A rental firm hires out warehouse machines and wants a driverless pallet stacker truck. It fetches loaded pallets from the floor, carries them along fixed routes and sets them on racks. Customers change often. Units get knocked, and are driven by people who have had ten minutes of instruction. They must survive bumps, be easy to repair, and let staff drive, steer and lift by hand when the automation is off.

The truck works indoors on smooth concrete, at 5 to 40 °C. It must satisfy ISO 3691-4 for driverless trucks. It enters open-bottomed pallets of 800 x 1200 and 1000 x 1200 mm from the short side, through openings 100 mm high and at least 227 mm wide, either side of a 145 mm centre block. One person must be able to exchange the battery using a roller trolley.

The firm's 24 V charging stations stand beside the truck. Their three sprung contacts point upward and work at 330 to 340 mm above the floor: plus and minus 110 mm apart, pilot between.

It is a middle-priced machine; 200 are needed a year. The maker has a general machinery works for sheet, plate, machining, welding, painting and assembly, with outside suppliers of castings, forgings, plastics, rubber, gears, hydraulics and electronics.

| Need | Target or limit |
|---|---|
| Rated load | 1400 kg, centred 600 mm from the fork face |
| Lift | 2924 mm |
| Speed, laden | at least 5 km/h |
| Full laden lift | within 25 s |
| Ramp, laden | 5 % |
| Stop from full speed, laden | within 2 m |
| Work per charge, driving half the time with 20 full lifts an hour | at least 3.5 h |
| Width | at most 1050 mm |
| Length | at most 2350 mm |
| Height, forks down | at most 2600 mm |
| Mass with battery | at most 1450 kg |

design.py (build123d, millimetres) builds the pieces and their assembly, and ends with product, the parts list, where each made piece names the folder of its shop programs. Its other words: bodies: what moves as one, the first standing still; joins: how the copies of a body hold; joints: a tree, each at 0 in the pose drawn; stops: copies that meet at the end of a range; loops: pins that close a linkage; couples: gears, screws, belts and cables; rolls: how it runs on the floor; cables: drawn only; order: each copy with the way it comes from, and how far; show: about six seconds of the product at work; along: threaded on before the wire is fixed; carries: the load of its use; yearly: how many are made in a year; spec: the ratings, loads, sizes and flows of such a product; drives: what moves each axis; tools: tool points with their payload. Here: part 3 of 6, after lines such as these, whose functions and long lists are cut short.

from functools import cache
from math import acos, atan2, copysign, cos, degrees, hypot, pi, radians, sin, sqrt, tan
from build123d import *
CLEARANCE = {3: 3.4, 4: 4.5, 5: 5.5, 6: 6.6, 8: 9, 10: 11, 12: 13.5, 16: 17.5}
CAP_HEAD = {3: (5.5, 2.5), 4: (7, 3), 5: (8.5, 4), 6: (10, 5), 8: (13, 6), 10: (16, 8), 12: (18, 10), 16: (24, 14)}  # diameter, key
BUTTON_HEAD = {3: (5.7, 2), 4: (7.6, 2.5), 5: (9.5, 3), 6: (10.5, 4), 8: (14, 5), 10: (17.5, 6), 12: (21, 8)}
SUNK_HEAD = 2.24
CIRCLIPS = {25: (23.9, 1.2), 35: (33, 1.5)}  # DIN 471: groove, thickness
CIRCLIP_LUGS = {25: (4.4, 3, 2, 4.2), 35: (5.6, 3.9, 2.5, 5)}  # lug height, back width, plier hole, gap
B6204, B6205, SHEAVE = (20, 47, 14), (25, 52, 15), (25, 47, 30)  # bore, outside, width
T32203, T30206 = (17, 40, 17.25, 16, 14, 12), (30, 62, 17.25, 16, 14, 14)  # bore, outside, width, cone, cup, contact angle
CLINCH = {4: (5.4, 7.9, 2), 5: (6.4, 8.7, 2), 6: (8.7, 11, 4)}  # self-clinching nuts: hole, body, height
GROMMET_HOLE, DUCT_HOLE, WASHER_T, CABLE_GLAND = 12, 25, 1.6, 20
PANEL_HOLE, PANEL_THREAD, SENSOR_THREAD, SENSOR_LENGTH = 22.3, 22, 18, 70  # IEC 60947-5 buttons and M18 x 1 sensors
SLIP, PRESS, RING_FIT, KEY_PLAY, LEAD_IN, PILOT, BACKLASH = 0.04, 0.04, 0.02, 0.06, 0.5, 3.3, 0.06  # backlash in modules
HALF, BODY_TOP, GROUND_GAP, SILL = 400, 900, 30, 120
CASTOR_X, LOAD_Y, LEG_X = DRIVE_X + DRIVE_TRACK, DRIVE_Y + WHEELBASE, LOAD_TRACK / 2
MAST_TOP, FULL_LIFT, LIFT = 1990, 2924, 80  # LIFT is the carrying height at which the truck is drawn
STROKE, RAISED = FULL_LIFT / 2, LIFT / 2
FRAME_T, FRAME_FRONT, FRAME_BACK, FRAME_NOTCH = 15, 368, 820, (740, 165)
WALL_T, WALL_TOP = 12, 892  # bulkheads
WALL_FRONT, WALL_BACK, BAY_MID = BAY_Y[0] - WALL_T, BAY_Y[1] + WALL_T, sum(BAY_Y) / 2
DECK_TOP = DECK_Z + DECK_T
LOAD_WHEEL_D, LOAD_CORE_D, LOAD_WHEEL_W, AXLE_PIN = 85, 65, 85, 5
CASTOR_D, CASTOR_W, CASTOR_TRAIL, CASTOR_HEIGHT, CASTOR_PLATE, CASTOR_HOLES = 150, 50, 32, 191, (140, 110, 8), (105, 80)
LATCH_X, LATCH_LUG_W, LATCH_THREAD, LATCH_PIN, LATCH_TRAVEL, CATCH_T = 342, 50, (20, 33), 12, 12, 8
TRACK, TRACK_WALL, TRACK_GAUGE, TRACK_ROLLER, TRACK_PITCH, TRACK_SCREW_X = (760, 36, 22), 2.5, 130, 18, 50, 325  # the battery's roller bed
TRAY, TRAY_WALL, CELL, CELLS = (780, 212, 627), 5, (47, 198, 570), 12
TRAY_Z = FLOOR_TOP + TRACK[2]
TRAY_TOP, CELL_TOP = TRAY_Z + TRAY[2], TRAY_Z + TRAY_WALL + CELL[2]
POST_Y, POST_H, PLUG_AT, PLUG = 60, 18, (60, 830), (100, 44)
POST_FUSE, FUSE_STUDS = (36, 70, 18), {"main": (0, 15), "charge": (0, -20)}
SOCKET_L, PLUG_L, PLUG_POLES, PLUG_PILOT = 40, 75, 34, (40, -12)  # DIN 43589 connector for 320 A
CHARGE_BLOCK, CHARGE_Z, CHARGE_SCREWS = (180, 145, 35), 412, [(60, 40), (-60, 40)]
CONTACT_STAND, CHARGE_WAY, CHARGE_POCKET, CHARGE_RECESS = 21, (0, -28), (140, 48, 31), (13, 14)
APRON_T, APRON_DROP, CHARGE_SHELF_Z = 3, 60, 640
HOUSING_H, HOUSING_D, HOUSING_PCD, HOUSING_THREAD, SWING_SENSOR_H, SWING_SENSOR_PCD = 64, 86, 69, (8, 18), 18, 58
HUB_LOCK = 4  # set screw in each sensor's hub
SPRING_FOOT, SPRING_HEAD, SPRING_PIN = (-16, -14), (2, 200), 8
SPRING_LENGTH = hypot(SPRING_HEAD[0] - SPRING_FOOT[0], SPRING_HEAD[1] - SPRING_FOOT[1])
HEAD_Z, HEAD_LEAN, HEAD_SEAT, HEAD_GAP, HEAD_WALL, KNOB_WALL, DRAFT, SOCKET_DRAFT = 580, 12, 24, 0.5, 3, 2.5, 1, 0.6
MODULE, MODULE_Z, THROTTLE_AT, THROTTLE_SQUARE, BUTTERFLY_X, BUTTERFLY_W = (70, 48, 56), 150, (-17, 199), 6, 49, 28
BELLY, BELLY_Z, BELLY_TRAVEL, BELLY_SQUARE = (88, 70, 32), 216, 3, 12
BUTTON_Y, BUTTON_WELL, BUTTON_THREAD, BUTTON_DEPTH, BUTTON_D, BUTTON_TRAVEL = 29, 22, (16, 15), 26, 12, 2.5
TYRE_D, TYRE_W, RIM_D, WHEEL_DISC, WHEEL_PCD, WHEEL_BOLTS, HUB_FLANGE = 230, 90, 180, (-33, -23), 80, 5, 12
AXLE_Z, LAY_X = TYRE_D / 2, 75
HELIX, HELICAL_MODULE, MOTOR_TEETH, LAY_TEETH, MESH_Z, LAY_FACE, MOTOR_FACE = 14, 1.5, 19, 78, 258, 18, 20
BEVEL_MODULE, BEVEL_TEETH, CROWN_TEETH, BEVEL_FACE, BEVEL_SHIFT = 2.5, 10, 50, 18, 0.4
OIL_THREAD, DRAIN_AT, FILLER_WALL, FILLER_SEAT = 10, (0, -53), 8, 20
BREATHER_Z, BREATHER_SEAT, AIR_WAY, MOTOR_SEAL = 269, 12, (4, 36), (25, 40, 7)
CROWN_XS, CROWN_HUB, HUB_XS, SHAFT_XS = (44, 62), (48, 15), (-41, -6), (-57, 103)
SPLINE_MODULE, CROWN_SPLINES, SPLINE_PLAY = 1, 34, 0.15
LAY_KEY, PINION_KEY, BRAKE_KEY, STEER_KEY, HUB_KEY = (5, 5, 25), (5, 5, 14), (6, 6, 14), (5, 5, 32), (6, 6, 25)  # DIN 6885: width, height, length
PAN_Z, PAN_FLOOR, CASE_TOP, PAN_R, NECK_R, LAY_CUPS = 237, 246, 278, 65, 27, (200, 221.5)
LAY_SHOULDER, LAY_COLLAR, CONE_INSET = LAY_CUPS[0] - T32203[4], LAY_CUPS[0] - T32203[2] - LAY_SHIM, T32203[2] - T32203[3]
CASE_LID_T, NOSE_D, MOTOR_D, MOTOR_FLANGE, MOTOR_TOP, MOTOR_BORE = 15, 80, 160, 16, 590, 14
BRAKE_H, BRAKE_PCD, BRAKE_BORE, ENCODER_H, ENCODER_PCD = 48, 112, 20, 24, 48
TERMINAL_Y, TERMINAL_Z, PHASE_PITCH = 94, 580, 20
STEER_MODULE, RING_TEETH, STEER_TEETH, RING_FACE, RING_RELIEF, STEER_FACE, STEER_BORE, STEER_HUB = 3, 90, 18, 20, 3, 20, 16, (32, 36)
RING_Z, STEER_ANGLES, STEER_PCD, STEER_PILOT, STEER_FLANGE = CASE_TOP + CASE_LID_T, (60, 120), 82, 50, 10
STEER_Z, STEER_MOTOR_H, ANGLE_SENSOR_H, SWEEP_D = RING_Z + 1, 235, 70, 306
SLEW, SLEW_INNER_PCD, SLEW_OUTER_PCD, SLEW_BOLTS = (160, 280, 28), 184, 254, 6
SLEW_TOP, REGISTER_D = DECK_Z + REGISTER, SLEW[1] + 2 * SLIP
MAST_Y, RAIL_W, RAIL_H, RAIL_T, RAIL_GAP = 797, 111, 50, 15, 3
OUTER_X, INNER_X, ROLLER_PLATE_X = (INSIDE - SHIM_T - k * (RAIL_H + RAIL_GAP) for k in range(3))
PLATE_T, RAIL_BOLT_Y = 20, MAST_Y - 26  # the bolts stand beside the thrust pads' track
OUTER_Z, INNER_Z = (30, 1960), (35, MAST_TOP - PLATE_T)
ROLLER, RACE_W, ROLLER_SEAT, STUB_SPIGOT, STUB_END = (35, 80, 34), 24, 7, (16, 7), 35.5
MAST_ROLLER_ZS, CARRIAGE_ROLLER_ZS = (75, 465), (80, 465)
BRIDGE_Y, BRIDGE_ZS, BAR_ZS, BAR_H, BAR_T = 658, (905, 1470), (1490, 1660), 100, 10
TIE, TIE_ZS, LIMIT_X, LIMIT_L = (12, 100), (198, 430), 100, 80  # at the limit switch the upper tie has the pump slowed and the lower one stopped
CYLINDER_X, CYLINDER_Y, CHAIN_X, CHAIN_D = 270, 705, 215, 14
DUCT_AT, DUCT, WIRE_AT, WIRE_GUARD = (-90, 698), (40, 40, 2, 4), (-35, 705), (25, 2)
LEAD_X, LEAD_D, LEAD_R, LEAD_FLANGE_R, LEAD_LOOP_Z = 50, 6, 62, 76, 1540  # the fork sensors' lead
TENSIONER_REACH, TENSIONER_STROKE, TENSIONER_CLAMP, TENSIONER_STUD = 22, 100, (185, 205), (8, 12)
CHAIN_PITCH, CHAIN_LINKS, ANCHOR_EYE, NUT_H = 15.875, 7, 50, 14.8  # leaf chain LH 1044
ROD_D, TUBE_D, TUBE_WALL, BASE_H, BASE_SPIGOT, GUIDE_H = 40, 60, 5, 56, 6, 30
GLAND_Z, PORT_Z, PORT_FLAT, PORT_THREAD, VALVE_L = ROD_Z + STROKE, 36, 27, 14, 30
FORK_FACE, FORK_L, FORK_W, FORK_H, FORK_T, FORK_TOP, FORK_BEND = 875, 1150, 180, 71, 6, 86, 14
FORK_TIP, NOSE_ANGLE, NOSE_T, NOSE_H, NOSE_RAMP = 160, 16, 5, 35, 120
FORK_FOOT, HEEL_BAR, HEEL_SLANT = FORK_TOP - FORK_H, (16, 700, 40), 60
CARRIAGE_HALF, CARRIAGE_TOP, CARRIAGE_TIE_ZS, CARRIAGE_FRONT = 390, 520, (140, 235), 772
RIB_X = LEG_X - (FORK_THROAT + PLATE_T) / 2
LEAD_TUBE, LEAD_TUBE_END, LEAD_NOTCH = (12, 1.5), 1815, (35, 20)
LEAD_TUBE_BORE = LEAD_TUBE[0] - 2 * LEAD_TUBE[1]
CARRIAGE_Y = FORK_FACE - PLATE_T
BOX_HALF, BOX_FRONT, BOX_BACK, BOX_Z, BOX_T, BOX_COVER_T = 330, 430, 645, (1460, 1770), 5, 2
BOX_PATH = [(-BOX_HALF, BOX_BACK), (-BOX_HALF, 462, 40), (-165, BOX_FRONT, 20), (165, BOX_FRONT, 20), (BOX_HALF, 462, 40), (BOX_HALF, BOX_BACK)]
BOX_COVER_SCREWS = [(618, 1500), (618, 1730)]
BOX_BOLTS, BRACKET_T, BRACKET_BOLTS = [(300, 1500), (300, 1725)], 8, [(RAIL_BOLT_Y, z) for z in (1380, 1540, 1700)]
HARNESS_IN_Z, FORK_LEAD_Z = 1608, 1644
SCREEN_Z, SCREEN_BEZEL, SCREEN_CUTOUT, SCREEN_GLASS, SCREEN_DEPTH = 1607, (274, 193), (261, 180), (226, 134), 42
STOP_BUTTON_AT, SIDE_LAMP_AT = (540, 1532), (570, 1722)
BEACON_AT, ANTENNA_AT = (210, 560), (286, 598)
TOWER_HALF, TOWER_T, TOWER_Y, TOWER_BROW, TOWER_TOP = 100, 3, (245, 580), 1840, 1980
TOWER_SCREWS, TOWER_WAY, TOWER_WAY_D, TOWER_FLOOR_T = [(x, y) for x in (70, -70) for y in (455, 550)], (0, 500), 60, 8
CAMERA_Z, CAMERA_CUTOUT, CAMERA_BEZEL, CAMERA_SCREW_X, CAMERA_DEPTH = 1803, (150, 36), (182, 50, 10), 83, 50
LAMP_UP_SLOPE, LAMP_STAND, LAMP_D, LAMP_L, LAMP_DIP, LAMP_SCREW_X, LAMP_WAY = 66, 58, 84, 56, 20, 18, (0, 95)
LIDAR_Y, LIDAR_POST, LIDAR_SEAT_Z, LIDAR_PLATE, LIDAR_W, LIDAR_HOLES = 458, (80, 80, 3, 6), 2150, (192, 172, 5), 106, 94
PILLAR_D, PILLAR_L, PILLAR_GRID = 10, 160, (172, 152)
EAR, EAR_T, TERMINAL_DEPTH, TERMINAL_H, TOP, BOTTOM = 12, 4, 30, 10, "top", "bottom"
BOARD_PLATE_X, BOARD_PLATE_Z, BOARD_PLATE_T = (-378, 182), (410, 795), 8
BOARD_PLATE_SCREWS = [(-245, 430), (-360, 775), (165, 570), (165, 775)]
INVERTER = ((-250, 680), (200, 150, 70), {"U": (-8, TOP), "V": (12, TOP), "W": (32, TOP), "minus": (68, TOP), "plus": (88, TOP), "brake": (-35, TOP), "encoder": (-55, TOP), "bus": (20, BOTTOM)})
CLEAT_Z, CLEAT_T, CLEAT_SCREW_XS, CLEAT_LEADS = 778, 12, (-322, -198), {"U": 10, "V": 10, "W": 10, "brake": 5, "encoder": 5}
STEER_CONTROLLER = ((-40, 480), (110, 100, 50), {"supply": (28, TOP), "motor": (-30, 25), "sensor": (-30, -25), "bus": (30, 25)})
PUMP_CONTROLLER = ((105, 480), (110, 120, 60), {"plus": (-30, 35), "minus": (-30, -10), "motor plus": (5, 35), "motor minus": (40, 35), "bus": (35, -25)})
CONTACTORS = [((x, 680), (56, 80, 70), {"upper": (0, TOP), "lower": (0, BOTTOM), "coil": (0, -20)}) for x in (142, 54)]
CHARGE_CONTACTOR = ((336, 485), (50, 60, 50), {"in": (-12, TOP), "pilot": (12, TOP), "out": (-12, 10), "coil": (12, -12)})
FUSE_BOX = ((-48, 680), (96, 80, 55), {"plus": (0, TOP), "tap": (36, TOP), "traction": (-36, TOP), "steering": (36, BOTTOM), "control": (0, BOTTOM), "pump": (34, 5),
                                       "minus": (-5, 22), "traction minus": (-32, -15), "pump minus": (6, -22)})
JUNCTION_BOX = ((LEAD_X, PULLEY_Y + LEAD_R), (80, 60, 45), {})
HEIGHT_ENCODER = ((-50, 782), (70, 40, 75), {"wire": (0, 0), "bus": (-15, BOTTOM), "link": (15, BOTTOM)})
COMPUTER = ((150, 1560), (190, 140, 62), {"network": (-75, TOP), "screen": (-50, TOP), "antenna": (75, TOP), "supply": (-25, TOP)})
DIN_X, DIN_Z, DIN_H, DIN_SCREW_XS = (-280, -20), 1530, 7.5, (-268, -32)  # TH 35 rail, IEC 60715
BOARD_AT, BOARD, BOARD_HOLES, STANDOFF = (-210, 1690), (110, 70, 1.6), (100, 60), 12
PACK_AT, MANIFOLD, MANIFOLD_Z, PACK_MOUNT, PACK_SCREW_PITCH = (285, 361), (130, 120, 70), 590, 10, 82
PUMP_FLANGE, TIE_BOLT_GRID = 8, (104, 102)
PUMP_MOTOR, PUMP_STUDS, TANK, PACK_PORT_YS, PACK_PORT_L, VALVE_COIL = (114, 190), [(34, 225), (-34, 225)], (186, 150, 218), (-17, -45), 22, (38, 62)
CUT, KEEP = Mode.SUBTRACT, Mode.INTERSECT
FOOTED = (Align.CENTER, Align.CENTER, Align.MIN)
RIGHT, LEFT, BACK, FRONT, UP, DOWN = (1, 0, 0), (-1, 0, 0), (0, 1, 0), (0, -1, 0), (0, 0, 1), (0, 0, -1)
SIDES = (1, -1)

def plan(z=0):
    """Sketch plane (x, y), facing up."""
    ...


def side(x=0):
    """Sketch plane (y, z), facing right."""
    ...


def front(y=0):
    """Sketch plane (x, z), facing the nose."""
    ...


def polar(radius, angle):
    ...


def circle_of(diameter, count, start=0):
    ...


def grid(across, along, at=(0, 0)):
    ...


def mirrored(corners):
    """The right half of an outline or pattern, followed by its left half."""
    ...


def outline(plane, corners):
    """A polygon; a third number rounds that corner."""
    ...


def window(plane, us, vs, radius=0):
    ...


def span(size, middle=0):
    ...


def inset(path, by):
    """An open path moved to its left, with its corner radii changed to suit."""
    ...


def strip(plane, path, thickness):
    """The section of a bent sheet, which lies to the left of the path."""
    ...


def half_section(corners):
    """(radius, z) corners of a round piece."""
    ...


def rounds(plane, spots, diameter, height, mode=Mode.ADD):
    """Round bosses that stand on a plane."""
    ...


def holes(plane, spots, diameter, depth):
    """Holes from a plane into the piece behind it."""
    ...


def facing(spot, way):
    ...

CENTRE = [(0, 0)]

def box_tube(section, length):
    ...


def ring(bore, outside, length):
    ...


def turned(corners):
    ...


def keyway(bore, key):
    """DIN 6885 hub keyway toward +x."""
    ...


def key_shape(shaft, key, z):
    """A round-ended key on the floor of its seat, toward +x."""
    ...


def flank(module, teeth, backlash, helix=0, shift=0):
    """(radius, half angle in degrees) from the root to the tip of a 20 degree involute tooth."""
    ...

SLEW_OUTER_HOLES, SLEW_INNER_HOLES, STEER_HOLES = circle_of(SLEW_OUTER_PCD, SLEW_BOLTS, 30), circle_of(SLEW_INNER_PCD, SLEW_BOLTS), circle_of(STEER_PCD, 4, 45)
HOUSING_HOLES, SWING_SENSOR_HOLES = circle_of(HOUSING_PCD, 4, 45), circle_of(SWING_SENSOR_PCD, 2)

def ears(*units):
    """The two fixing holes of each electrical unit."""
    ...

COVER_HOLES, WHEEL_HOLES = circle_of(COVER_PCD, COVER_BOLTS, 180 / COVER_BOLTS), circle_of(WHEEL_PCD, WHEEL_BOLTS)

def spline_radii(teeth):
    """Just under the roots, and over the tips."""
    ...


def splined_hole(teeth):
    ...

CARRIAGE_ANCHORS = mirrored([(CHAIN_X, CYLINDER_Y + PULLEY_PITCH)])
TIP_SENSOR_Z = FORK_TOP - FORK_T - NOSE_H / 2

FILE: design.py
def make_roller_plate():
    """Its foot backs the fork's outer web, and its top meets the mast's top plate at full lift."""
    top = INNER_Z[1] - STROKE
    with BuildPart() as plate:
        extrude(outline(side(), [(764, FORK_FOOT, 25), (CARRIAGE_Y, FORK_FOOT), (CARRIAGE_Y, top), (764, top, 25)]), PLATE_T / 2, both=True)
        holes(side(PLATE_T / 2), [(MAST_Y, z) for z in CARRIAGE_ROLLER_ZS], STUB_SPIGOT[0], PLATE_T)
    return plate.part


def make_carriage_tie():
    with BuildPart() as tie:
        extrude(window(plan(), span(2 * (ROLLER_PLATE_X - PLATE_T)), (CARRIAGE_FRONT, CARRIAGE_Y)), PLATE_T)
        rounds(plan(), CARRIAGE_ANCHORS, CLEARANCE[16], PLATE_T, CUT)
        rounds(plan(), [JUNCTION_BOX[0]], 40, PLATE_T, CUT)
        holes(plan(PLATE_T), ears(JUNCTION_BOX), 5, 12)
        rounds(plan(), [HEIGHT_ENCODER[0]], 5, 12, CUT)
    return tie.part


def make_carriage_rib():
    """With the two ties it takes the fork's moment to the roller plates."""
    with BuildPart() as rib:
        extrude(window(side(), (CARRIAGE_FRONT, CARRIAGE_Y), (CARRIAGE_TIE_ZS[0] + PLATE_T, CARRIAGE_TIE_ZS[1])), PLATE_T / 2, both=True)
    return rib.part


def make_heel_rib():
    """Backs the fork's inner web under the lower tie; the notch lets the tip sensor's lead out."""
    low, deep = FORK_FOOT + HEEL_BAR[2], CARRIAGE_Y - LEAD_NOTCH[0]
    notch = [(CARRIAGE_Y, low), (deep, low, 8), (deep, low + LEAD_NOTCH[1], 8), (CARRIAGE_Y, low + LEAD_NOTCH[1])]
    with BuildPart() as rib:
        extrude(outline(side(), [(CARRIAGE_FRONT, FORK_FOOT, 25), (CARRIAGE_Y, FORK_FOOT), *notch, (CARRIAGE_Y, CARRIAGE_TIE_ZS[0]), (CARRIAGE_FRONT, CARRIAGE_TIE_ZS[0])]), PLATE_T / 2, both=True)
    return rib.part


HEEL_TIE_XS = (RIB_X + PLATE_T / 2, ROLLER_PLATE_X - PLATE_T)


def make_heel_tie():
    """Takes the pull of the fork's top to the heel rib and the roller plate."""
    with BuildPart() as tie:
        Box(HEEL_TIE_XS[1] - HEEL_TIE_XS[0], PLATE_T, PLATE_T, align=FOOTED)
    return tie.part


def make_heel_bar():
    """Welded inside each web, it is the fork's lower flange."""
    width, length, height = HEEL_BAR
    slant = height / 2 * tan(radians(HEEL_SLANT))
    with BuildPart() as bar:
        extrude(outline(side(), [(0, -height / 2), (length + slant, -height / 2), (length - slant, height / 2), (0, height / 2)]), width / 2, both=True)
    return bar.part


def make_lead_tube():
    """Keeps a tip sensor's lead off the leg."""
    return ring(LEAD_TUBE_BORE, LEAD_TUBE[0], LEAD_TUBE_END - FORK_FACE)


def make_fork():
    """A pressed channel that lowers over its leg; the origin is the top of its heel."""
    half, shoulder, outer = FORK_W / 2, FORK_L - FORK_TIP, FORK_BEND + FORK_T
    with BuildPart() as fork:
        extrude(strip(front(), [(half, -FORK_H), (half, 0, outer), (-half, 0, outer), (-half, -FORK_H)], FORK_T), -shoulder)
        extrude(window(plan(), span(96), span(130, LOAD_Y - FORK_FACE), 16), -FORK_T, mode=CUT)
    return fork.part


def tip_edge(y):
    """A spot on the taper, which starts at the fork's full width; y = 0 is the tip."""
    return FORK_W / 2 - (FORK_TIP + y) * tan(radians(NOSE_ANGLE)), y


def make_fork_tip():
    with BuildPart() as tip:
        extrude(outline(plan(), mirrored([tip_edge(-FORK_TIP), (*tip_edge(0), 12)])), -FORK_T)
    return tip.part


def make_fork_nose():
    """Carries both webs on to the tip, and rises from their full depth as a ramp."""
    (x, y), top, low = tip_edge(NOSE_T * sin(radians(NOSE_ANGLE)) - FORK_TIP), NOSE_H / 2, FORK_FOOT - TIP_SENSOR_Z
    with BuildPart() as nose_strip:
        extrude(strip(plan(low), mirrored([(x, y), (*tip_edge(-2), 2.5 * NOSE_T)]), NOSE_T), top - low)
        extrude(window(side(), (-NOSE_H, 0), (low, -top)), FORK_W, both=True, mode=CUT)
        for s in SIDES:
            cheek = Plane(Pos(s * x, y) * Rot(Z=s * NOSE_ANGLE) * side().location)
            extrude(outline(cheek, [(0, low), (NOSE_RAMP, -top), (FORK_TIP, -top), (FORK_TIP, low)]), 2 * NOSE_T, both=True, mode=CUT)
        rounds(front(-2), CENTRE, SENSOR_THREAD, NOSE_T, CUT)
    return nose_strip.part


# ---------------------------------------------------------------- control box and sensor tower
BOX_WALL = front(BOX_BACK - BOX_T)
LIMIT_Z = BAR_ZS[1] + BAR_H / 2
TOWER_PATH = [(TOWER_Y[1], BOX_Z[1]), (TOWER_Y[1], TOWER_TOP, 2 * TOWER_T), (TOWER_Y[0] + TOWER_TOP - TOWER_BROW, TOWER_TOP, 2 * TOWER_T), (TOWER_Y[0], TOWER_BROW, 2 * TOWER_T), (TOWER_Y[0], BOX_Z[1])]
LAMP_SEAT = Plane(Pos(0, TOWER_Y[0], TOWER_BROW) * Rot(X=45) * Pos(0, LAMP_UP_SLOPE))
LAMP_SCREWS, CAMERA_SCREWS = mirrored([(LAMP_SCREW_X, 0)]), mirrored([(CAMERA_SCREW_X, 0)])
CAMERA_SEAT = Plane(front(TOWER_Y[0]).location * Pos(0, CAMERA_Z))
GLAND_HOLES = [(DUCT_AT[0], HARNESS_IN_Z), (0, FORK_LEAD_Z)]
DIN_SCREWS = [(x, DIN_Z) for x in DIN_SCREW_XS]


def box_bracket(hand):
    outside, top = OUTER_X + BRACKET_T, BOX_Z[1] - 15
    with BuildPart() as bracket:
        extrude(strip(plan(), [(275, BOX_BACK), (outside, BOX_BACK, 2.5 * BRACKET_T), (outside, FRAME_BACK)], BRACKET_T), top)
        extrude(outline(side(), [(BOX_BACK, BOX_Z[0]), (685, BOX_Z[0]), (770, 1325, 10), (FRAME_BACK, 1325, 10), (FRAME_BACK, top, 10), (BOX_BACK, top)]), HALF, mode=KEEP)
        holes(side(outside), BRACKET_BOLTS, CLEARANCE[10], BRACKET_T)
        holes(front(BOX_BACK), BOX_BOLTS, 8, BRACKET_T)
    return bracket.part if hand > 0 else mirror(bracket.part, Plane.YZ)


def make_right_bracket():
    return box_bracket(1)


def make_left_bracket():
    return box_bracket(-1)


def make_box_frame():
    """Floor, back and roof of the control box."""
    roof = plan(BOX_Z[1])
    with BuildPart() as frame:
        extrude(strip(side(), [(BOX_FRONT, BOX_Z[0]), (BOX_BACK, BOX_Z[0], 2.5 * BOX_T), (BOX_BACK, BOX_Z[1], 2.5 * BOX_T), (BOX_FRONT, BOX_Z[1])], BOX_T), BOX_HALF, both=True)
        extrude(outline(plan(), inset(BOX_PATH, BOX_COVER_T + 0.3)), MAST_TOP, mode=KEEP)
        holes(BOX_WALL, GLAND_HOLES, CABLE_GLAND, BOX_T)
        holes(BOX_WALL, mirrored(BOX_BOLTS), CLEARANCE[8], BOX_T)
        holes(BOX_WALL, [(LIMIT_X, LIMIT_Z)], GROMMET_HOLE, BOX_T)
        holes(BOX_WALL, [*ears(COMPUTER), *DIN_SCREWS], 5, BOX_T)
        holes(BOX_WALL, grid(*BOARD_HOLES, BOARD_AT), 3, BOX_T)
        holes(roof, [*mirrored([BEACON_AT]), ANTENNA_AT], PANEL_HOLE, BOX_T)
        holes(roof, TOWER_SCREWS, CLEARANCE[6], BOX_T)
        holes(roof, [TOWER_WAY], TOWER_WAY_D, BOX_T)
    return frame.part


def make_box_cheek():
    low, high, back = BOX_Z[0] + BOX_T, BOX_Z[1] - BOX_T, BOX_BACK - BOX_T
    with BuildPart() as cheek:
        extrude(outline(side(), [(595, low), (back - 8, low), (back, low + 8), (back, high - 8), (back - 8, high), (595, high)]), BOX_T / 2, both=True)
        holes(side(BOX_T / 2), BOX_COVER_SCREWS, 5, BOX_T)
    return cheek.part


def make_box_cover():
    with BuildPart() as cover:
        extrude(strip(plan(BOX_Z[0]), BOX_PATH, BOX_COVER_T), BOX_Z[1] - BOX_Z[0])
        extrude(window(front(BOX_FRONT), span(SCREEN_CUTOUT[0]), span(SCREEN_CUTOUT[1], SCREEN_Z), 2), -BOX_COVER_T, mode=CUT)
        holes(side(BOX_HALF), [STOP_BUTTON_AT, SIDE_LAMP_AT], PANEL_HOLE, 2 * BOX_HALF)
        holes(side(BOX_HALF), BOX_COVER_SCREWS, CLEARANCE[5], 2 * BOX_HALF)
    return cover.part


def make_tower_side():
    with BuildPart() as cheek:
        extrude(outline(side(), TOWER_PATH), TOWER_T / 2, both=True)
    return cheek.part


def make_tower_floor():
    with BuildPart() as floor:
        extrude(window(plan(), span(2 * (TOWER_HALF - TOWER_T)), (TOWER_Y[0] + TOWER_T, TOWER_Y[1] - TOWER_T)), TOWER_FLOOR_T)
        rounds(plan(), TOWER_SCREWS, 6, TOWER_FLOOR_T, CUT)
        rounds(plan(), [TOWER_WAY], TOWER_WAY_D, TOWER_FLOOR_T, CUT)
    return floor.part


def make_tower_hood():
    with BuildPart() as hood:
        extrude(strip(side(), TOWER_PATH, TOWER_T), TOWER_HALF - TOWER_T, both=True)
        extrude(window(CAMERA_SEAT, span(CAMERA_CUTOUT[0]), span(CAMERA_CUTOUT[1]), 3), -TOWER_T, mode=CUT)
        holes(CAMERA_SEAT, CAMERA_SCREWS, CLINCH[4][0], TOWER_T)
        holes(LAMP_SEAT, LAMP_SCREWS, CLINCH[5][0], TOWER_T)
        holes(LAMP_SEAT, [LAMP_WAY], GROMMET_HOLE, TOWER_T)
        holes(plan(TOWER_TOP), [(0, LIDAR_Y)], 40, TOWER_T)
    return hood.part


def make_lamp_bracket():
    half = LAMP_D / 2 + 2 + TOWER_T
    with BuildPart() as bracket:
        extrude(strip(front(), [(-half, LAMP_STAND + 14), (-half, 0, 2 * TOWER_T), (half, 0, 2 * TOWER_T), (half, LAMP_STAND + 14)], TOWER_T), 14, both=True)
        fillet(bracket.edges().filter_by(Axis.X).group_by(Axis.Z)[-1], 12)
        rounds(plan(), LAMP_SCREWS, CLEARANCE[5], TOWER_T, CUT)
        holes(side(half), [(0, LAMP_STAND)], CLEARANCE[6], 2 * half)
    return bracket.part


def make_lidar_post():
    return box_tube(LIDAR_POST, LIDAR_SEAT_Z - TOWER_TOP)


def make_lidar_cap():
    with BuildPart() as cap:
        extrude(window(plan(), span(LIDAR_PLATE[0]), span(LIDAR_PLATE[1]), 8), LIDAR_PLATE[2])
        rounds(plan(), grid(*PILLAR_GRID), CLEARANCE[5], LIDAR_PLATE[2], CUT)
    return cap.part


def make_lidar_seat():
    with BuildPart() as seat:
        add(make_lidar_cap())
        rounds(plan(), grid(LIDAR_HOLES, LIDAR_HOLES), CLEARANCE[5], LIDAR_PLATE[2], CUT)
        rounds(plan(), CENTRE, 40, LIDAR_PLATE[2], CUT)
    return seat.part


def make_guard_pillar():
    with BuildPart() as pillar:
        Cylinder(PILLAR_D / 2, PILLAR_L, align=FOOTED)
        rounds(plan(), CENTRE, 5, 15, CUT)
        holes(plan(PILLAR_L), CENTRE, 5, 15)
    return pillar.part


PLATE_UNITS = (STEER_CONTROLLER, PUMP_CONTROLLER, *CONTACTORS, FUSE_BOX)
CLEAT_SCREWS = [(x, CLEAT_Z) for x in CLEAT_SCREW_XS]


def make_controller_plate():
    """Spreads the controllers' heat into the bulkhead"""
    with BuildPart() as plate:
        extrude(window(front(), BOARD_PLATE_X, BOARD_PLATE_Z, 8), BOARD_PLATE_T)
        rounds(front(), BOARD_PLATE_SCREWS, CLEARANCE[8], BOARD_PLATE_T, CUT)
        rounds(front(), [*ears(INVERTER, *PLATE_UNITS), *CLEAT_SCREWS], 5, BOARD_PLATE_T, CUT)
    return plate.part


def make_lead_cleat():
    """Two of these grip the steered motor's leads above the inverter's terminals"""
    with BuildPart() as cleat:
        extrude(window(plan(), (CLEAT_SCREW_XS[0] - 10, CLEAT_SCREW_XS[1] + 10), (0, TERMINAL_DEPTH)), CLEAT_T / 2, both=True)
        for name, size in CLEAT_LEADS.items():
            holes(plan(CLEAT_T / 2), [(INVERTER[0][0] + INVERTER[2][name][0], -0.04 * size)], size, CLEAT_T)
        holes(front(), [(x, 0) for x in CLEAT_SCREW_XS], CLEARANCE[5], TERMINAL_DEPTH)
    return cleat.part


def make_signal_board():
    """Switches spot lamp, beacons and side lamps"""
    with BuildPart() as board:
        Box(*BOARD, align=FOOTED)
        rounds(plan(), grid(*BOARD_HOLES), 3.2, BOARD[2], CUT)
    return board.part


# ---------------------------------------------------------------- standard parts
def hexagon(plane, across_flats):
    return outline(plane, circle_of(across_flats / cos(radians(30)), 6))


@cache
def screw(standard, size, length):
    shank = [(0, -length), (size / 2 - 0.5, -length), (size / 2, 0.5 - length)]
    if standard == "ISO4762":
        head, key = CAP_HEAD[size]
        top = [(size / 2, 0), (head / 2, 0), (head / 2, 0.9 * size), (head / 2 - 0.1 * size, size), (0, size)]
    elif standard == "ISO7380":
        head, key = BUTTON_HEAD[size]
        top = [(size / 2, 0), (head / 2, 0), (head / 2, 0.2 * size), (0.4 * size, 0.55 * size), (0, 0.55 * size)]
    elif standard == "ISO10642":
        key = round(0.62 * size)
        top = [(size / 2, (1 - SUNK_HEAD) * size / 2), (SUNK_HEAD * size / 2, 0), (0, 0)]
    else:
        key, shank = 0.6 * size, [(0, -length), (0.1 * size, -length), (size / 2, 0.8 * size - length)]
        top = [(r * size, z * size) for r, z in ((0.5, 0), (0.95, 0), (0.95, 0.48), (0.63, 0.83), (0, 0.83))]
    with BuildPart() as piece:
        revolve(half_section(shank + top))
        extrude(hexagon(plan(top[-1][1]), key), -0.4 * size, mode=CUT)
    return piece.part


def make_mast_bolt():
    with BuildPart() as bolt:
        add(screw("ISO7380", 12, 30))
        add(ring(12, 26, 2.4))
    return bolt.part


def set_screw(size, length):
    with BuildPart() as piece:
        revolve(half_section([(0, -length), (size / 3, -length), (size / 2, size / 6 - length), (size / 2, 0), (0, 0)]))
        extrude(hexagon(plan(), size / 2), -size / 2, mode=CUT)
    return piece.part


def nut(size, across_flats, height):
    with BuildPart() as piece:
        extrude(hexagon(plan(), across_flats), height)
        Hole(size / 2)
    return piece.part


def nylon_nut():
    """ISO 7040 M5."""
    with BuildPart() as piece:
        extrude(hexagon(plan(), 8), 4.7)
        rounds(plan(), CENTRE, 7.5, 6.2)
        chamfer(piece.edges().group_by(Axis.Z)[-1], 0.6)
        Hole(2.5)
    return piece.part


def clinch_nut(size):
    hole, body, height = CLINCH[size]
    return turned([(size / 2, -0.9), (hole / 2, -0.9), (hole / 2, 0), (body / 2, 0), (body / 2, height), (size / 2, height)])


def cable_gland(cable):
    """Drawn tightened on its cable."""
    with BuildPart() as gland:
        revolve(half_section([(0, -9), (CABLE_GLAND / 2, -9), (CABLE_GLAND / 2, 9), (11.5, 9), (11.5, 27, 4), (0, 27)]))
        for z, height in ((0, 5), (9, 11)):
            extrude(hexagon(plan(z), 24), height)
        Hole(cable / 2)
    return gland.part


def o_ring(bore, cord):
    with BuildPart() as piece:
        Torus((bore + cord) / 2, cord / 2)
    return piece.part


def shaft_circlip(shaft):
    (groove, thickness), (lug, back, hole, gap) = CIRCLIPS[shaft], CIRCLIP_LUGS[shaft]
    inner, across = groove / 2, gap / 2 + hole
    with BuildPart() as clip:
        with BuildSketch() as flat:
            with Locations((0, 0.2 * back)):
                Circle(inner + 0.8 * back)
            with Locations(*mirrored([(across, -0.6 * inner)])):
                Rectangle(2 * hole, inner + lug, align=(Align.CENTER, Align.MAX))
            Circle(inner + lug, mode=KEEP)
            Circle(inner, mode=CUT)
            Rectangle(gap, groove, align=(Align.CENTER, Align.MAX), mode=CUT)
            fillet(flat.vertices(), 0.15 * back)
            with Locations(*mirrored([(across, -sqrt((inner + lug - hole) ** 2 - across**2))])):
                Circle(hole / 2, mode=CUT)
        extrude(amount=thickness)
    return clip.part


def grommet(bore, hole, wall):
    """It lines a hole in the wall that lies under z = 0."""
    lip = hole / 2 + 2
    return turned([(bore / 2, 2), (lip - 1, 2), (lip, 0), (hole / 2, 0), (hole / 2, -wall), (hole / 2 + 0.8, -wall), (hole / 2 - 1, -wall - 3), (bore / 2, -wall - 3)])


def make_tube_grommet():
    """Its ribs are drawn squeezed flat"""
    grip = (LEAD_TUBE_BORE + PRESS) / 2
    return turned([(2.5, 2), (LEAD_TUBE[0] / 2 - 1, 2), (LEAD_TUBE[0] / 2 - 0.2, 0), (grip, 0), (grip, -7), (grip - 1, -8), (2.5, -8)])


def dowel(size, length):
    return turned([(0, 0), (0.4 * size, 0), (size / 2, 0.1 * size), (size / 2, length - 0.1 * size), (0.4 * size, length), (0, length)])


def parallel_key(shaft, key):
    with BuildPart() as piece:
        extrude(key_shape(shaft, key, 0), key[1])
    return piece.part


def race_diameter(bearing):
    return bearing[0] + 0.32 * (bearing[1] - bearing[0])


def inner_ring(bearing):
    return ring(bearing[0], race_diameter(bearing), bearing[2])


def outer_ring(bearing):
    race, rim, width = race_diameter(bearing) / 2 + 0.3, bearing[1] / 2, bearing[2]
    return turned([(race, 0), (rim - 0.3, 0), (rim, 0.3), (rim, width - 0.3), (rim - 0.3, width), (race, width)])

def ball_track(bore, width, play):
    """The balls or rollers are drawn as one ridge on the inner race"""
    race = bore / 2 + 4.3 + play
    return [(race + 10 * play, 0), (race, 0.3 * width), (race + 3, width / 2), (race, 0.7 * width), (race + 10 * play, width)]


def ridged_race(bore, width):
    return turned([(bore / 2, 0), *ball_track(bore, width, 0), (bore / 2, width)])


def make_sheave_ring():
    bore, rim, width = SHEAVE[0], SHEAVE[1] / 2, SHEAVE[2]
    return turned([*ball_track(bore, width, 0.03), (rim - 0.3, width), (rim, width - 0.3), (rim, 0.3), (rim - 0.3, 0)])


def make_mast_roller():
    rim, (low, high) = ROLLER[1] / 2, span(ROLLER[2], RACE_W / 2)
    return turned([*ball_track(ROLLER[0], RACE_W, 0.03), (rim - 10, RACE_W), (rim - 9, high), (rim - 1, high), (rim, high - 1), (rim, low + 1), (rim - 1, low), (rim - 9, low), (rim - 10, 0)])


def raceway(bearing, z):
    return 0.29 * bearing[1] + 0.21 * bearing[0] + z * tan(radians(bearing[5]))


def taper_cup(bearing):
    rim, width = bearing[1] / 2, bearing[4]
    return turned([(raceway(bearing, 0), 0), (rim - 1, 0), (rim, 1), (rim, width), (raceway(bearing, width), width)])


def taper_cone(bearing):
    """The rollers are drawn as one band"""
    bore, outside, width, cone, cup, _ = bearing
    start, rib = width - cone, 0.3 * bore + 0.2 * outside
    return turned([(bore / 2, start), (raceway(bearing, start) - 0.02, start), (raceway(bearing, cup) - 0.02, cup), (rib, cup), (rib, width), (bore / 2 + 1, width), (bore / 2, width - 1)])


# ---------------------------------------------------------------- bought units: wheels and drive
def make_load_wheel():
    seat, half = (B6204[1] - RING_FIT) / 2, LOAD_WHEEL_W / 2
    upper = [(LOAD_CORE_D / 2, half), (seat + LEAD_IN, half), (seat, half - LEAD_IN), (seat, half - B6204[2]), (seat - 4, half - B6204[2])]
    return turned([*upper, *[(r, -z) for r, z in reversed(upper)]])


def make_load_tyre():
    half = LOAD_WHEEL_W / 2
    return turned([(LOAD_CORE_D / 2, -half), (LOAD_WHEEL_D / 2, -half, 4), (LOAD_WHEEL_D / 2, half, 4), (LOAD_CORE_D / 2, half)])


def make_castor_plate():
    with BuildPart() as plate:
        extrude(window(plan(CASTOR_HEIGHT), span(CASTOR_PLATE[0]), span(CASTOR_PLATE[1]), 10), -CASTOR_PLATE[2])
        revolve(half_section([(0, 166), (30, 166), (30, 172), (22, 172), (22, 178), (42, 178), (42, CASTOR_HEIGHT), (0, CASTOR_HEIGHT)]))
        holes(plan(CASTOR_HEIGHT), grid(*CASTOR_HOLES), CLEARANCE[10], CASTOR_PLATE[2])
    return plate.part


def make_castor_fork():
    with BuildPart() as fork:
        extrude(outline(side(), [(-32, 164), (40, 164), (CASTOR_TRAIL + 20, 55, 16), (CASTOR_TRAIL - 16, 55, 16)]), 34, both=True)
        extrude(window(plan(158), span(CASTOR_W + 6), span(200)), -158, mode=CUT)
        rounds(side(-38), [(CASTOR_TRAIL, CASTOR_D / 2)], 20, 76)
        revolve(half_section([(0, 160), (42, 160), (42, 177.95), (22.05, 177.95), (22.05, 172.05), (30.05, 172.05), (30.05, 165.95), (0, 165.95)]))
    return fork.part


def make_castor_wheel():
    half = CASTOR_W / 2
    upper = [(CASTOR_D / 2, half, 5), (58, half), (54, 8), (30, 8), (26, half + 2.9), (10.03, half + 2.9)]
    return turned([*upper, *[(r, -z, *corner) for r, z, *corner in reversed(upper)]])


def make_drive_tyre():
    return turned([(RIM_D / 2, -TYRE_W / 2), (TYRE_D / 2, -TYRE_W / 2 + 2, 6), (TYRE_D / 2, TYRE_W / 2 - 2, 6), (RIM_D / 2, TYRE_W / 2)])


def make_drive_rim():
    rim, half = RIM_D / 2, TYRE_W / 2
    with BuildPart() as wheel:
        revolve(half_section([(25, WHEEL_DISC[0]), (rim - 12, WHEEL_DISC[0], 3), (rim - 9, -half), (rim, -half), (rim, half), (rim - 9, half), (rim - 10, WHEEL_DISC[1], 5), (25, WHEEL_DISC[1])]))
        rounds(plan(-half), WHEEL_HOLES, CLEARANCE[10], half, CUT)
    return wheel.part


def bevel_teeth(teeth, mate, shift):
    """The teeth below their apex, and the outer and inner ends of the root line; the spiral is drawn straight"""
    cone, reach = atan2(teeth, mate), BEVEL_MODULE * hypot(teeth, mate) / 2
    virtual, toe = teeth / cos(cone), 1 - BEVEL_FACE / reach
    outward, heel = Vector(cos(cone), 0, sin(cone)), Vector(sin(cone), 0, -cos(cone)) * reach
    edge = [polar(r, half) for r, half in flank(BEVEL_MODULE, virtual, 2 * BACKLASH * BEVEL_MODULE, shift=shift)]
    edge[0] = (edge[0][0] - 0.6, edge[0][1])
    corners = [heel + outward * (u - BEVEL_MODULE * virtual / 2) + Vector(0, s * v, 0) for s in SIDES for u, v in edge[::s]]
    tooth = Solid.make_loft([Wire.make_polygon([corner * k for corner in corners]) for k in (1, toe)], ruled=True)
    root = heel - outward * (1.25 - shift) * BEVEL_MODULE
    return [tooth.rotate(Axis.Z, 360 * k / teeth) for k in range(teeth)], [(root.X * k, root.Z * k) for k in (1.005, toe - 0.005)]


def make_crown_wheel():
    """Its hub is pressed on the shaft's ground journal, which centres it."""
    teeth, (heel, toe) = bevel_teeth(CROWN_TEETH, BEVEL_TEETH, -BEVEL_SHIFT)
    back, face = (x - LAY_X for x in CROWN_XS)
    hub, end, bore, relief = CROWN_HUB[0] / 2, face + CROWN_HUB[1], T30206[0] / 2, spline_radii(CROWN_SPLINES)[1] + 0.5
    with BuildPart() as wheel:
        revolve(half_section([(0, back), (heel[0], back), heel, toe, (toe[0] - 2, face), (hub, face), (hub, end), (bore, end), (bore, face + 3), (relief, face + 3), (relief, face), (0, face)]))
        extrude(Pos(Z=back) * splined_hole(CROWN_SPLINES), face - back, mode=CUT)
        add(teeth)
    return wheel.part


LAY_KEY_Z, LAY_NUT_Z = MESH_Z - 6, MESH_Z + LAY_FACE / 2


def make_bevel_pinion():
    teeth, (heel, toe) = bevel_teeth(BEVEL_TEETH, CROWN_TEETH, BEVEL_SHIFT)
    collar, journal, thread = AXLE_Z - LAY_COLLAR, (T32203[0] + RING_FIT) / 2, AXLE_Z - LAY_NUT_Z + 2
    with BuildPart() as shaft:
        revolve(half_section([(0, toe[1]), toe, heel, (12, heel[1] - 1), (12, collar), (journal, collar), (journal, thread), (8, thread), (8, thread - 11), (0, thread - 11)]))
        for turn in (0, 180):
            extrude(Rot(Z=turn) * key_shape(T32203[0], LAY_KEY, AXLE_Z - LAY_KEY_Z), 10, mode=CUT)
        add(teeth)
    return shaft.part


BRAKE_HOLES, ENCODER_HOLES = circle_of(BRAKE_PCD, 3, 30), circle_of(ENCODER_PCD, 2)
PHASE_XS = (-PHASE_PITCH, 0, PHASE_PITCH)


def make_traction_stator():
    nose_r, body, flange = (NOSE_D - SLIP) / 2, MOTOR_D / 2, SLEW_TOP + MOTOR_FLANGE
    with BuildPart() as motor:
        revolve(half_section([(12.53, CASE_TOP), (nose_r - 1, CASE_TOP), (nose_r, CASE_TOP + 1), (nose_r, SLEW_TOP), (103, SLEW_TOP), (103, flange), (body, flange), (body, MOTOR_TOP, 6), (10.03, MOTOR_TOP),
                              (10.03, MOTOR_TOP - 20), (62, MOTOR_TOP - 20), (62, 540), (45.5, 540), (45.5, 395), (62, 395), (62, flange + 5), (12.53, flange + 5)]))
        with Locations((0, 0, 385)), PolarLocations(body, 24, 7.5):
            Box(12, 9, 165, align=FOOTED, mode=CUT)
        extrude(window(plan(TERMINAL_Z), span(66), (body - 8, TERMINAL_Y + 11), 4), -28)
        holes(plan(MOTOR_TOP), BRAKE_HOLES, 6, 15)
        holes(plan(flange), SLEW_INNER_HOLES, CLEARANCE[10], MOTOR_FLANGE)
        rounds(plan(CASE_TOP), CENTRE, *MOTOR_SEAL[1:], CUT)
        rounds(plan(TERMINAL_Z), [(x, TERMINAL_Y) for x in PHASE_XS], 13, TERMINAL_H)
    return motor.part


def make_traction_rotor():
    low, high = span(MOTOR_FACE, MESH_Z)
    collar, end = SLEW_TOP + MOTOR_FLANGE + 5.03, MOTOR_TOP + BRAKE_H
    with BuildPart() as rotor:
        revolve(half_section([(0, low), (MOTOR_BORE / 2 - 0.5, low), (MOTOR_BORE / 2 + 0.015, low + 1), (MOTOR_BORE / 2 + 0.015, high), (12.5, high), (12.5, collar), (18, collar), (18, 395), (45, 395), (45, 540), (18, 540),
                              (18, MOTOR_TOP - 20.03), (10, MOTOR_TOP - 20.03), (10, end - 2), (5, end - 2), (5, end + 12), (0, end + 12)]))
        extrude(key_shape(MOTOR_BORE, PINION_KEY, MESH_Z), PINION_KEY[1])
        extrude(key_shape(BRAKE_BORE, BRAKE_KEY, MOTOR_TOP + 10), BRAKE_KEY[1])
    return rotor.part


def slewing_race(play):
    """The balls are drawn as one ridge on the inner ring"""
    pitch, middle = (SLEW[0] + SLEW[1]) / 4 + play, SLEW[2] / 2
    gap = copysign(0.5, play)
    return [(pitch + gap, 0), (pitch, middle - 7), (pitch + 7, middle), (pitch, middle + 7), (pitch + gap, SLEW[2])]


def make_slewing_inner_ring():
    with BuildPart() as race:
        revolve(half_section([(SLEW[0] / 2, 1), (SLEW[0] / 2 + 1, 0), *slewing_race(-0.02), (SLEW[0] / 2, SLEW[2])]))
        rounds(plan(), SLEW_INNER_HOLES, CLEARANCE[10], SLEW[2], CUT)
    return race.part


def make_slewing_outer_ring():
    with BuildPart() as race:
        revolve(half_section([*slewing_race(0.02), (SLEW[1] / 2 - 1, SLEW[2]), (SLEW[1] / 2, SLEW[2] - 1), (SLEW[1] / 2, 0)]))
        rounds(plan(), SLEW_OUTER_HOLES, 10, SLEW[2], CUT)
    return race.part


def make_brake_body():
    with BuildPart() as brake:
        revolve(half_section([(19, 9.1), (64, 9.1), (64, 16), (62, 16), (62, 17), (64, 17), (64, BRAKE_H, 2), (19, BRAKE_H)]))
        rounds(plan(), BRAKE_HOLES, 11, 10)
        rounds(plan(), BRAKE_HOLES, CLEARANCE[6], BRAKE_H, CUT)
        holes(plan(BRAKE_H), ENCODER_HOLES, 4, 10)
    return brake.part


def make_brake_disc():
    bore = (BRAKE_BORE - RING_FIT) / 2
    with BuildPart() as disc:
        revolve(half_section([(bore, 0.05), (49, 0.05), (49, 9.05), (17, 9.05), (17, 20), (bore, 20)]))
        extrude(keyway(BRAKE_BORE, BRAKE_KEY), BRAKE_H, mode=CUT)
    return disc.part


def make_speed_encoder():
    with BuildPart() as encoder:
        revolve(half_section([(10, 0), (30, 0), (30, 4), (19, 4), (19, ENCODER_H, 2), (0, ENCODER_H), (0, 14), (10, 14)]))
        rounds(plan(), ENCODER_HOLES, CLEARANCE[4], 4, CUT)
    return encoder.part


def flanged_unit(body):
    """Steering motor and angle sensor share flange, pilot and shaft."""
    pilot = (STEER_PILOT - SLIP) / 2
    with BuildPart() as unit:
        revolve(half_section([(10.03, -12), (pilot - 1, -12), (pilot, -11), (pilot, 0), (48, 0), (48, STEER_FLANGE), *body, (0, 20.03), (14.03, 20.03), (14.03, 9.97), (10.03, 9.97)]))
        rounds(plan(), STEER_HOLES, CLEARANCE[6], STEER_FLANGE, CUT)
    return unit.part


def make_steering_motor():
    return flanged_unit([(33, STEER_FLANGE), (33, 95), (30, 95), (30, 100), (34, 100), (34, 210), (26, 212), (26, STEER_MOTOR_H, 4), (0, STEER_MOTOR_H)])


def make_angle_sensor():
    return flanged_unit([(29, STEER_FLANGE), (29, ANGLE_SENSOR_H, 3), (0, ANGLE_SENSOR_H)])


def make_steering_shaft():
    end, shoulder = STEER_Z + 0.5 - DECK_TOP, STEER_Z + STEER_HUB[1] - DECK_TOP
    with BuildPart() as shaft:
        revolve(half_section([(3, end), (STEER_BORE / 2, end), (STEER_BORE / 2, shoulder), (10, shoulder), (10, 10), (14, 10), (14, 20), (0, 20), (0, end + 18), (3, end + 18)]))
        extrude(key_shape(STEER_BORE, STEER_KEY, shoulder - STEER_HUB[1] / 2), STEER_KEY[1])
    return shaft.part


def screw_plug(size, length):
    """Its seal lies in a groove under the head and is not drawn"""
    with BuildPart() as plug:
        revolve(half_section([(0, -length), (size / 2, -length), (size / 2, 0), (size / 2 + 2, 0), (size / 2 + 2, 3), (0, 3)]))
        extrude(hexagon(plan(3), size / 2), -size / 2, mode=CUT)
    return plug.part


def make_breather():
    with BuildPart() as vent:
        revolve(half_section([(1.5, -8), (OIL_THREAD / 2, -8), (OIL_THREAD / 2, 7), (6, 7), (6, 15, 2), (0, 15), (0, 12), (1.5, 12)]))
        extrude(hexagon(plan(), 13), 5)
        holes(plan(5), CENTRE, 3, 5)
        holes(side(6), [(0, 10)], 2, 12)
    return vent.part


# ---------------------------------------------------------------- bought units: tiller
def make_spring_rod():
    with BuildPart() as rod:
        rounds(side(-7.8), CENTRE, 16, 15.6)
        revolve(half_section([(0, 0), (5, 0), (5, 135), (9, 135), (9, 141), (0, 141)]))
        rounds(side(-8), CENTRE, SPRING_PIN + 0.1, 16, CUT)
    return rod.part


def make_spring_tube():
    eye = [(0, SPRING_LENGTH)]
    with BuildPart() as tube:
        rounds(side(-7.8), eye, 16, 15.6)
        revolve(half_section([(5.04, 112), (11, 112), (11, SPRING_LENGTH - 18, 3), (5, SPRING_LENGTH - 18), (5, SPRING_LENGTH), (0, SPRING_LENGTH), (0, 178), (9.04, 178), (9.04, 132), (5.04, 132)]))
        rounds(side(-8), eye, SPRING_PIN + 0.1, 16, CUT)
    return tube.part


SENSOR_HUB, ENCODER_HUB = (20, SWING_SENSOR_H + 2 * HUB_LOCK), (10, 10)  # shaft, length


def hub_lock(shaft, length):
    return facing((shaft / 2 + HUB_LOCK, 0, length - HUB_LOCK), RIGHT)


def sensor_hub(shaft, length):
    with BuildPart() as hub:
        add(ring(shaft + SLIP, shaft + 2 * HUB_LOCK, length))
        holes(hub_lock(shaft, length), CENTRE, HUB_LOCK, 2 * HUB_LOCK)
    return hub.part


def make_swing_sensor():
    with BuildPart() as sensor:
        add(ring(29, 70, SWING_SENSOR_H))
        rounds(plan(), SWING_SENSOR_HOLES, CLEARANCE[4], SWING_SENSOR_H, CUT)
    return sensor.part


MODULE_TOP = MODULE_Z + MODULE[2]
THROTTLE_ENDS = [facing((0, 0, s * (BUTTERFLY_X + BUTTERFLY_W - KNOB_WALL)), (0, 0, s)) for s in SIDES]


def make_tiller_module():
    with BuildPart() as module:
        extrude(window(plan(MODULE_Z), span(MODULE[0]), span(MODULE[1]), 6), MODULE[2])
        rounds(side(-MODULE[0] / 2), [THROTTLE_AT], 9.06, MODULE[0], CUT)
        rounds(side(-5.03), [THROTTLE_AT], 12.1, 10.06, CUT)
        extrude(window(plan(MODULE_TOP), span(12.1), span(12.1)), -10, mode=CUT)
        extrude(window(plan(MODULE_TOP - 10), span(16.1), span(16.1)), -4 - BELLY_TRAVEL, mode=CUT)
        rounds(front(MODULE[1] / 2), [(0, MODULE_Z + 20)], 4, 10, CUT)
    return module.part


def make_throttle_shaft():
    with BuildPart() as shaft:
        Cylinder(4.5, 2 * BUTTERFLY_X)
        Cylinder(6, 10)
        for end in (plan(BUTTERFLY_X), -plan(-BUTTERFLY_X)):
            extrude(window(end, span(THROTTLE_SQUARE), span(THROTTLE_SQUARE)), BUTTERFLY_W - KNOB_WALL, taper=SOCKET_DRAFT)
        for end in THROTTLE_ENDS:
            holes(end, CENTRE, 3, 8)
    return shaft.part


def make_belly_plunger():
    with BuildPart() as plunger:
        extrude(window(plan(MODULE_TOP - 10), span(BELLY_SQUARE), span(BELLY_SQUARE)), BELLY_Z + 10 - MODULE_TOP)
        extrude(plunger.faces().sort_by(Axis.Z)[-1], BELLY[2] - KNOB_WALL, taper=SOCKET_DRAFT)
        extrude(window(plan(MODULE_TOP - 10), span(16), span(16)), -4)
    return plunger.part


def make_head_button():
    (thread, length), bore, floor = BUTTON_THREAD, BUTTON_D / 2 + 0.05, -2 - BUTTON_TRAVEL
    return turned([(0, -BUTTON_DEPTH), (7, -BUTTON_DEPTH), (7, -length), (thread / 2, -length), (thread / 2, 0), (9, 0), (9, 1.2), (8.2, 2), (bore, 2), (bore, -1), (bore + 0.7, -1), (bore + 0.7, floor), (0, floor)])


def make_button_cap():
    radius = BUTTON_D / 2
    return turned([(0, -2), (radius + 0.7, -2), (radius + 0.7, -1), (radius, -1), (radius, 5, 0.5), (0, 5)])


def barrel_sensor(thread, length):
    """Its face is on z = 0 and it looks along +z."""
    with BuildPart() as sensor:
        rounds(plan(-length), CENTRE, thread, length)
        chamfer(sensor.edges().filter_by(GeomType.CIRCLE), 0.7)
    return sensor.part


# ---------------------------------------------------------------- bought units: hydraulics and chains
TIE_BOLTS = grid(*TIE_BOLT_GRID)


def make_manifold():
    width, depth, height = MANIFOLD
    with BuildPart() as block:
        Box(*MANIFOLD, align=FOOTED)
        rounds(side(-width / 2 - PACK_PORT_L), [(y, height / 2) for y in PACK_PORT_YS], 20, PACK_PORT_L)
        rounds(front(-depth / 2), [(0, height / 2)], *VALVE_COIL)  # proportional lowering valve
        extrude(hexagon(facing((width / 2, 0, height / 2), RIGHT), 22), 24)  # relief valve
        holes(front(-depth / 2), [(x, height / 2) for x in span(PACK_SCREW_PITCH)], CLEARANCE[10], depth)
        holes(plan(height), TIE_BOLTS, CLEARANCE[6], height)
    return block.part


def make_pump_motor():
    radius, length = PUMP_MOTOR[0] / 2, PUMP_MOTOR[1]
    with BuildPart() as motor:
        with Locations((0, 0, MANIFOLD[2])):
            add(turned([(0, 0), (radius, 0), (radius, 14), (radius - 2, 14), (radius - 2, 120), (radius, 120), (radius, length, 6), (0, length)]))
        extrude(window(plan(MANIFOLD[2]), span(MANIFOLD[0] - 4), span(MANIFOLD[1] - 2), 8), PUMP_FLANGE)
        rounds(plan(MANIFOLD[2]), TIE_BOLTS, CLEARANCE[6], PUMP_FLANGE, CUT)
        rounds(side(-radius - TERMINAL_H), PUMP_STUDS, 14, 30)
    return motor.part


def make_oil_tank():
    back = MANIFOLD[1] / 2
    with BuildPart() as tank:
        extrude(window(plan(), span(TANK[0]), (back - TANK[1], back)), -TANK[2])
        fillet(tank.edges(), 14)
        extrude(window(plan(), span(MANIFOLD[0] - 4), span(MANIFOLD[1] - 2), 8), -20)
        rounds(plan(-6), [(66, -76)], 26, 22)  # filler and breather
        holes(plan(), TIE_BOLTS, 6, 15)
    return tank.part


def make_burst_valve():
    with BuildPart() as valve:
        rounds(plan(-11), CENTRE, PORT_THREAD, 11)
        extrude(hexagon(plan(), 19), 14)
        rounds(plan(), CENTRE, 17, VALVE_L)
        Hole(3)
    return valve.part


def make_rod_seal():
    """Drawn free; the lips open toward +z."""
    lip = [(0, 3.9), (1, 7), (2.2, 7), (2.9, 5.7), (2.25, 2.8), (2.4, 0.4), (2.15, 0)]
    return turned([(ROD_D / 2 + 2.5 + r, z) for r, z in mirrored(lip)])


def make_rod_wiper():
    return turned([(21, 0), (24.02, 0), (24.02, 5), (22, 5), (21, 7), (ROD_D / 2, 7), (ROD_D / 2, 5)])


def make_chain_end():
    """The anchor bolt with those links that never reach the pulley; the running length stands under cables"""
    with BuildPart() as end:
        rounds(plan(-56), CENTRE, 16, 86)
        extrude(window(plan(30), span(20), span(16)), ANCHOR_EYE - 24)
        for k in range(CHAIN_LINKS):
            with BuildSketch(*[side(x - 2) for x in ((-8, 0, 8) if k % 2 else (-4, 4))]):
                with Locations((0, ANCHOR_EYE + (k + 0.5) * CHAIN_PITCH)):
                    SlotCenterToCenter(CHAIN_PITCH, CHAIN_D, rotation=90)
            extrude(amount=3.8)
        rounds(side(-11), [(0, ANCHOR_EYE + k * CHAIN_PITCH) for k in range(CHAIN_LINKS + 1)], 6, 22)
    return end.part


def make_tensioner():
    """Its spring draws the rod in, and is not drawn"""
    with BuildPart() as case:
        rounds(plan(), CENTRE, 24, TENSIONER_STROKE + 30)
        rounds(plan(-TENSIONER_STUD[1]), CENTRE, *TENSIONER_STUD)
        extrude(window(plan(10), span(14.1), span(14.1)), TENSIONER_STROKE + 6, mode=CUT)
        extrude(window(plan(10), span(10.1), span(10.1)), TENSIONER_STROKE + 20, mode=CUT)
    return case.part


def make_tensioner_rod():
    low, high = TENSIONER_CLAMP
    piston = plan(10 + TENSIONER_STROKE / 2)
    with BuildPart() as rod:
        extrude(window(piston, span(14), span(14)), 6)
        extrude(window(piston, span(10), span(10)), low - piston.origin.Z)
        extrude(window(plan(low), (-TENSIONER_REACH - 9, 7), span(16), 3), high - low)
        rounds(plan(low), [(-TENSIONER_REACH, 0)], LEAD_D, high - low, CUT)
    return rod.part


# ---------------------------------------------------------------- bought units: battery and electrics
TRAY_END = Plane(side(TRAY[0] / 2).location * Pos(BAY_MID, CHARGE_Z))
CELL_XS = [(k - (CELLS - 1) / 2) * CELL[0] for k in range(CELLS)]


def make_battery_tray():
    """Its round corners lead it into the window; the right end has the latch's catch and a shelf for the charge contactor."""
    length, width, height = TRAY
    partition = (CELLS * CELL[0] + TRAY_WALL + 1) / 2
    with BuildPart() as tray:
        extrude(window(plan(TRAY_Z), span(length), span(width, BAY_MID), 12), height)
        extrude(window(plan(TRAY_Z + TRAY_WALL), span(length - 2 * TRAY_WALL), span(width - 2 * TRAY_WALL, BAY_MID), 12 - TRAY_WALL), height, mode=CUT)
        holes(side(length / 2), [(y, TRAY_TOP - 24) for y in span(140, BAY_MID)], 25, length)
        for s in SIDES:
            extrude(window(plan(TRAY_Z), span(TRAY_WALL, s * partition), span(width, BAY_MID)), CELL[2])
        extrude(window(plan(TRAY_TOP), (LATCH_X - LATCH_LUG_W / 2, length / 2), span(LATCH_LUG_W, BAY_MID)), -CATCH_T)
        holes(plan(TRAY_TOP), [(LATCH_X, BAY_MID)], LATCH_PIN + 2, CATCH_T)
        extrude(window(plan(CHARGE_SHELF_Z), (partition, length / 2), span(CHARGE_CONTACTOR[1][1] - 12, CHARGE_CONTACTOR[0][1])), -CATCH_T)
        holes(plan(CHARGE_SHELF_Z), ears(CHARGE_CONTACTOR), 5, CATCH_T)
        rounds(TRAY_END.offset(-2 * TRAY_WALL), CHARGE_SCREWS, 16, 2 * TRAY_WALL)
        holes(TRAY_END, CHARGE_SCREWS, 6, 2 * TRAY_WALL)
        extrude(window(TRAY_END, span(CHARGE_POCKET[0] + 20), span(CHARGE_POCKET[1] + 20, CHARGE_WAY[1]), 8), -TRAY_WALL, mode=CUT)
    return tray.part


def make_roller_track():
    """Its rollers turn on their pins, and are drawn as one with the rail"""
    length, width, height = TRACK
    count = length // TRACK_PITCH
    axles = [((k - (count - 1) / 2) * TRACK_PITCH, height - TRACK_ROLLER / 2) for k in range(count)]
    with BuildPart() as track:
        extrude(strip(side(), [(-width / 2, height - 3), (-width / 2, 0), (width / 2, 0), (width / 2, height - 3)], TRACK_WALL), length / 2, both=True)
        rounds(front(width / 2), axles, 6, width)
        rounds(front(width / 2 - 4), axles, TRACK_ROLLER, width - 8)
        rounds(plan(), mirrored([(TRACK_SCREW_X, 0)]), CLEARANCE[6], TRACK_WALL, CUT)
    return track.part


def make_latch_body():
    with BuildPart() as body:
        rounds(plan(-LATCH_THREAD[1]), CENTRE, *LATCH_THREAD)
        chamfer(body.edges().group_by(Axis.Z)[0], 1)
        extrude(hexagon(plan(), 22), 10)
        Hole(LATCH_PIN / 2 + 0.03)
    return body.part


def make_latch_pin():
    radius, tip = LATCH_PIN / 2, -LATCH_THREAD[1] - LATCH_TRAVEL
    return turned([(0, tip), (radius - 1, tip), (radius, tip + 1), (radius, 10), (10, 10), (10, 22), (16.5, 28), (16.5, 42, 8), (0, 42)])


def make_cell():
    with BuildPart() as cell:
        extrude(window(plan(), span(CELL[0]), span(CELL[1]), 4), -CELL[2])
        rounds(plan(), [(0, POST_Y), (0, -POST_Y)], 20, POST_H)
        rounds(plan(), CENTRE, 34, 14)
    return cell.part


def make_post_fuse():
    with BuildPart() as fuse:
        extrude(window(plan(), span(POST_FUSE[0]), span(POST_FUSE[1]), 4), POST_FUSE[2] - 4)
        rounds(plan(), FUSE_STUDS.values(), 16, POST_FUSE[2])
    return fuse.part


def make_wire_end():
    with BuildPart() as end:
        rounds(plan(-8), CENTRE, 5, 8)
        extrude(hexagon(plan(), 8), TERMINAL_H)
    return end.part


def make_cell_link():
    with BuildPart() as link:
        with BuildSketch():
            SlotCenterToCenter(CELL[0], 26)
        extrude(amount=10)
    return link.part


def make_battery_socket():
    with BuildPart() as socket:
        extrude(window(plan(-WALL_T), span(PLUG[0]), span(PLUG[1]), 3), WALL_T + SOCKET_L)
        extrude(window(plan(), span(PLUG[0] + 2 * EAR), span(PLUG[1] - 8), 3), EAR_T)
        extrude(window(plan(-WALL_T), span(PLUG[0] - 8), span(PLUG[1] - 8), 2), 30, mode=CUT)
        rounds(plan(), ears(((0, 0), PLUG)), CLEARANCE[5], EAR_T, CUT)
    return socket.part


def make_battery_plug():
    with BuildPart() as plug:
        extrude(window(plan(-WALL_T), span(PLUG[0]), span(PLUG[1]), 3), -PLUG_L)
        extrude(window(plan(-WALL_T), span(PLUG[0] - 8 + PRESS), span(PLUG[1] - 8 + PRESS), 2), 30)  # gripped by its sprung contacts
    return plug.part
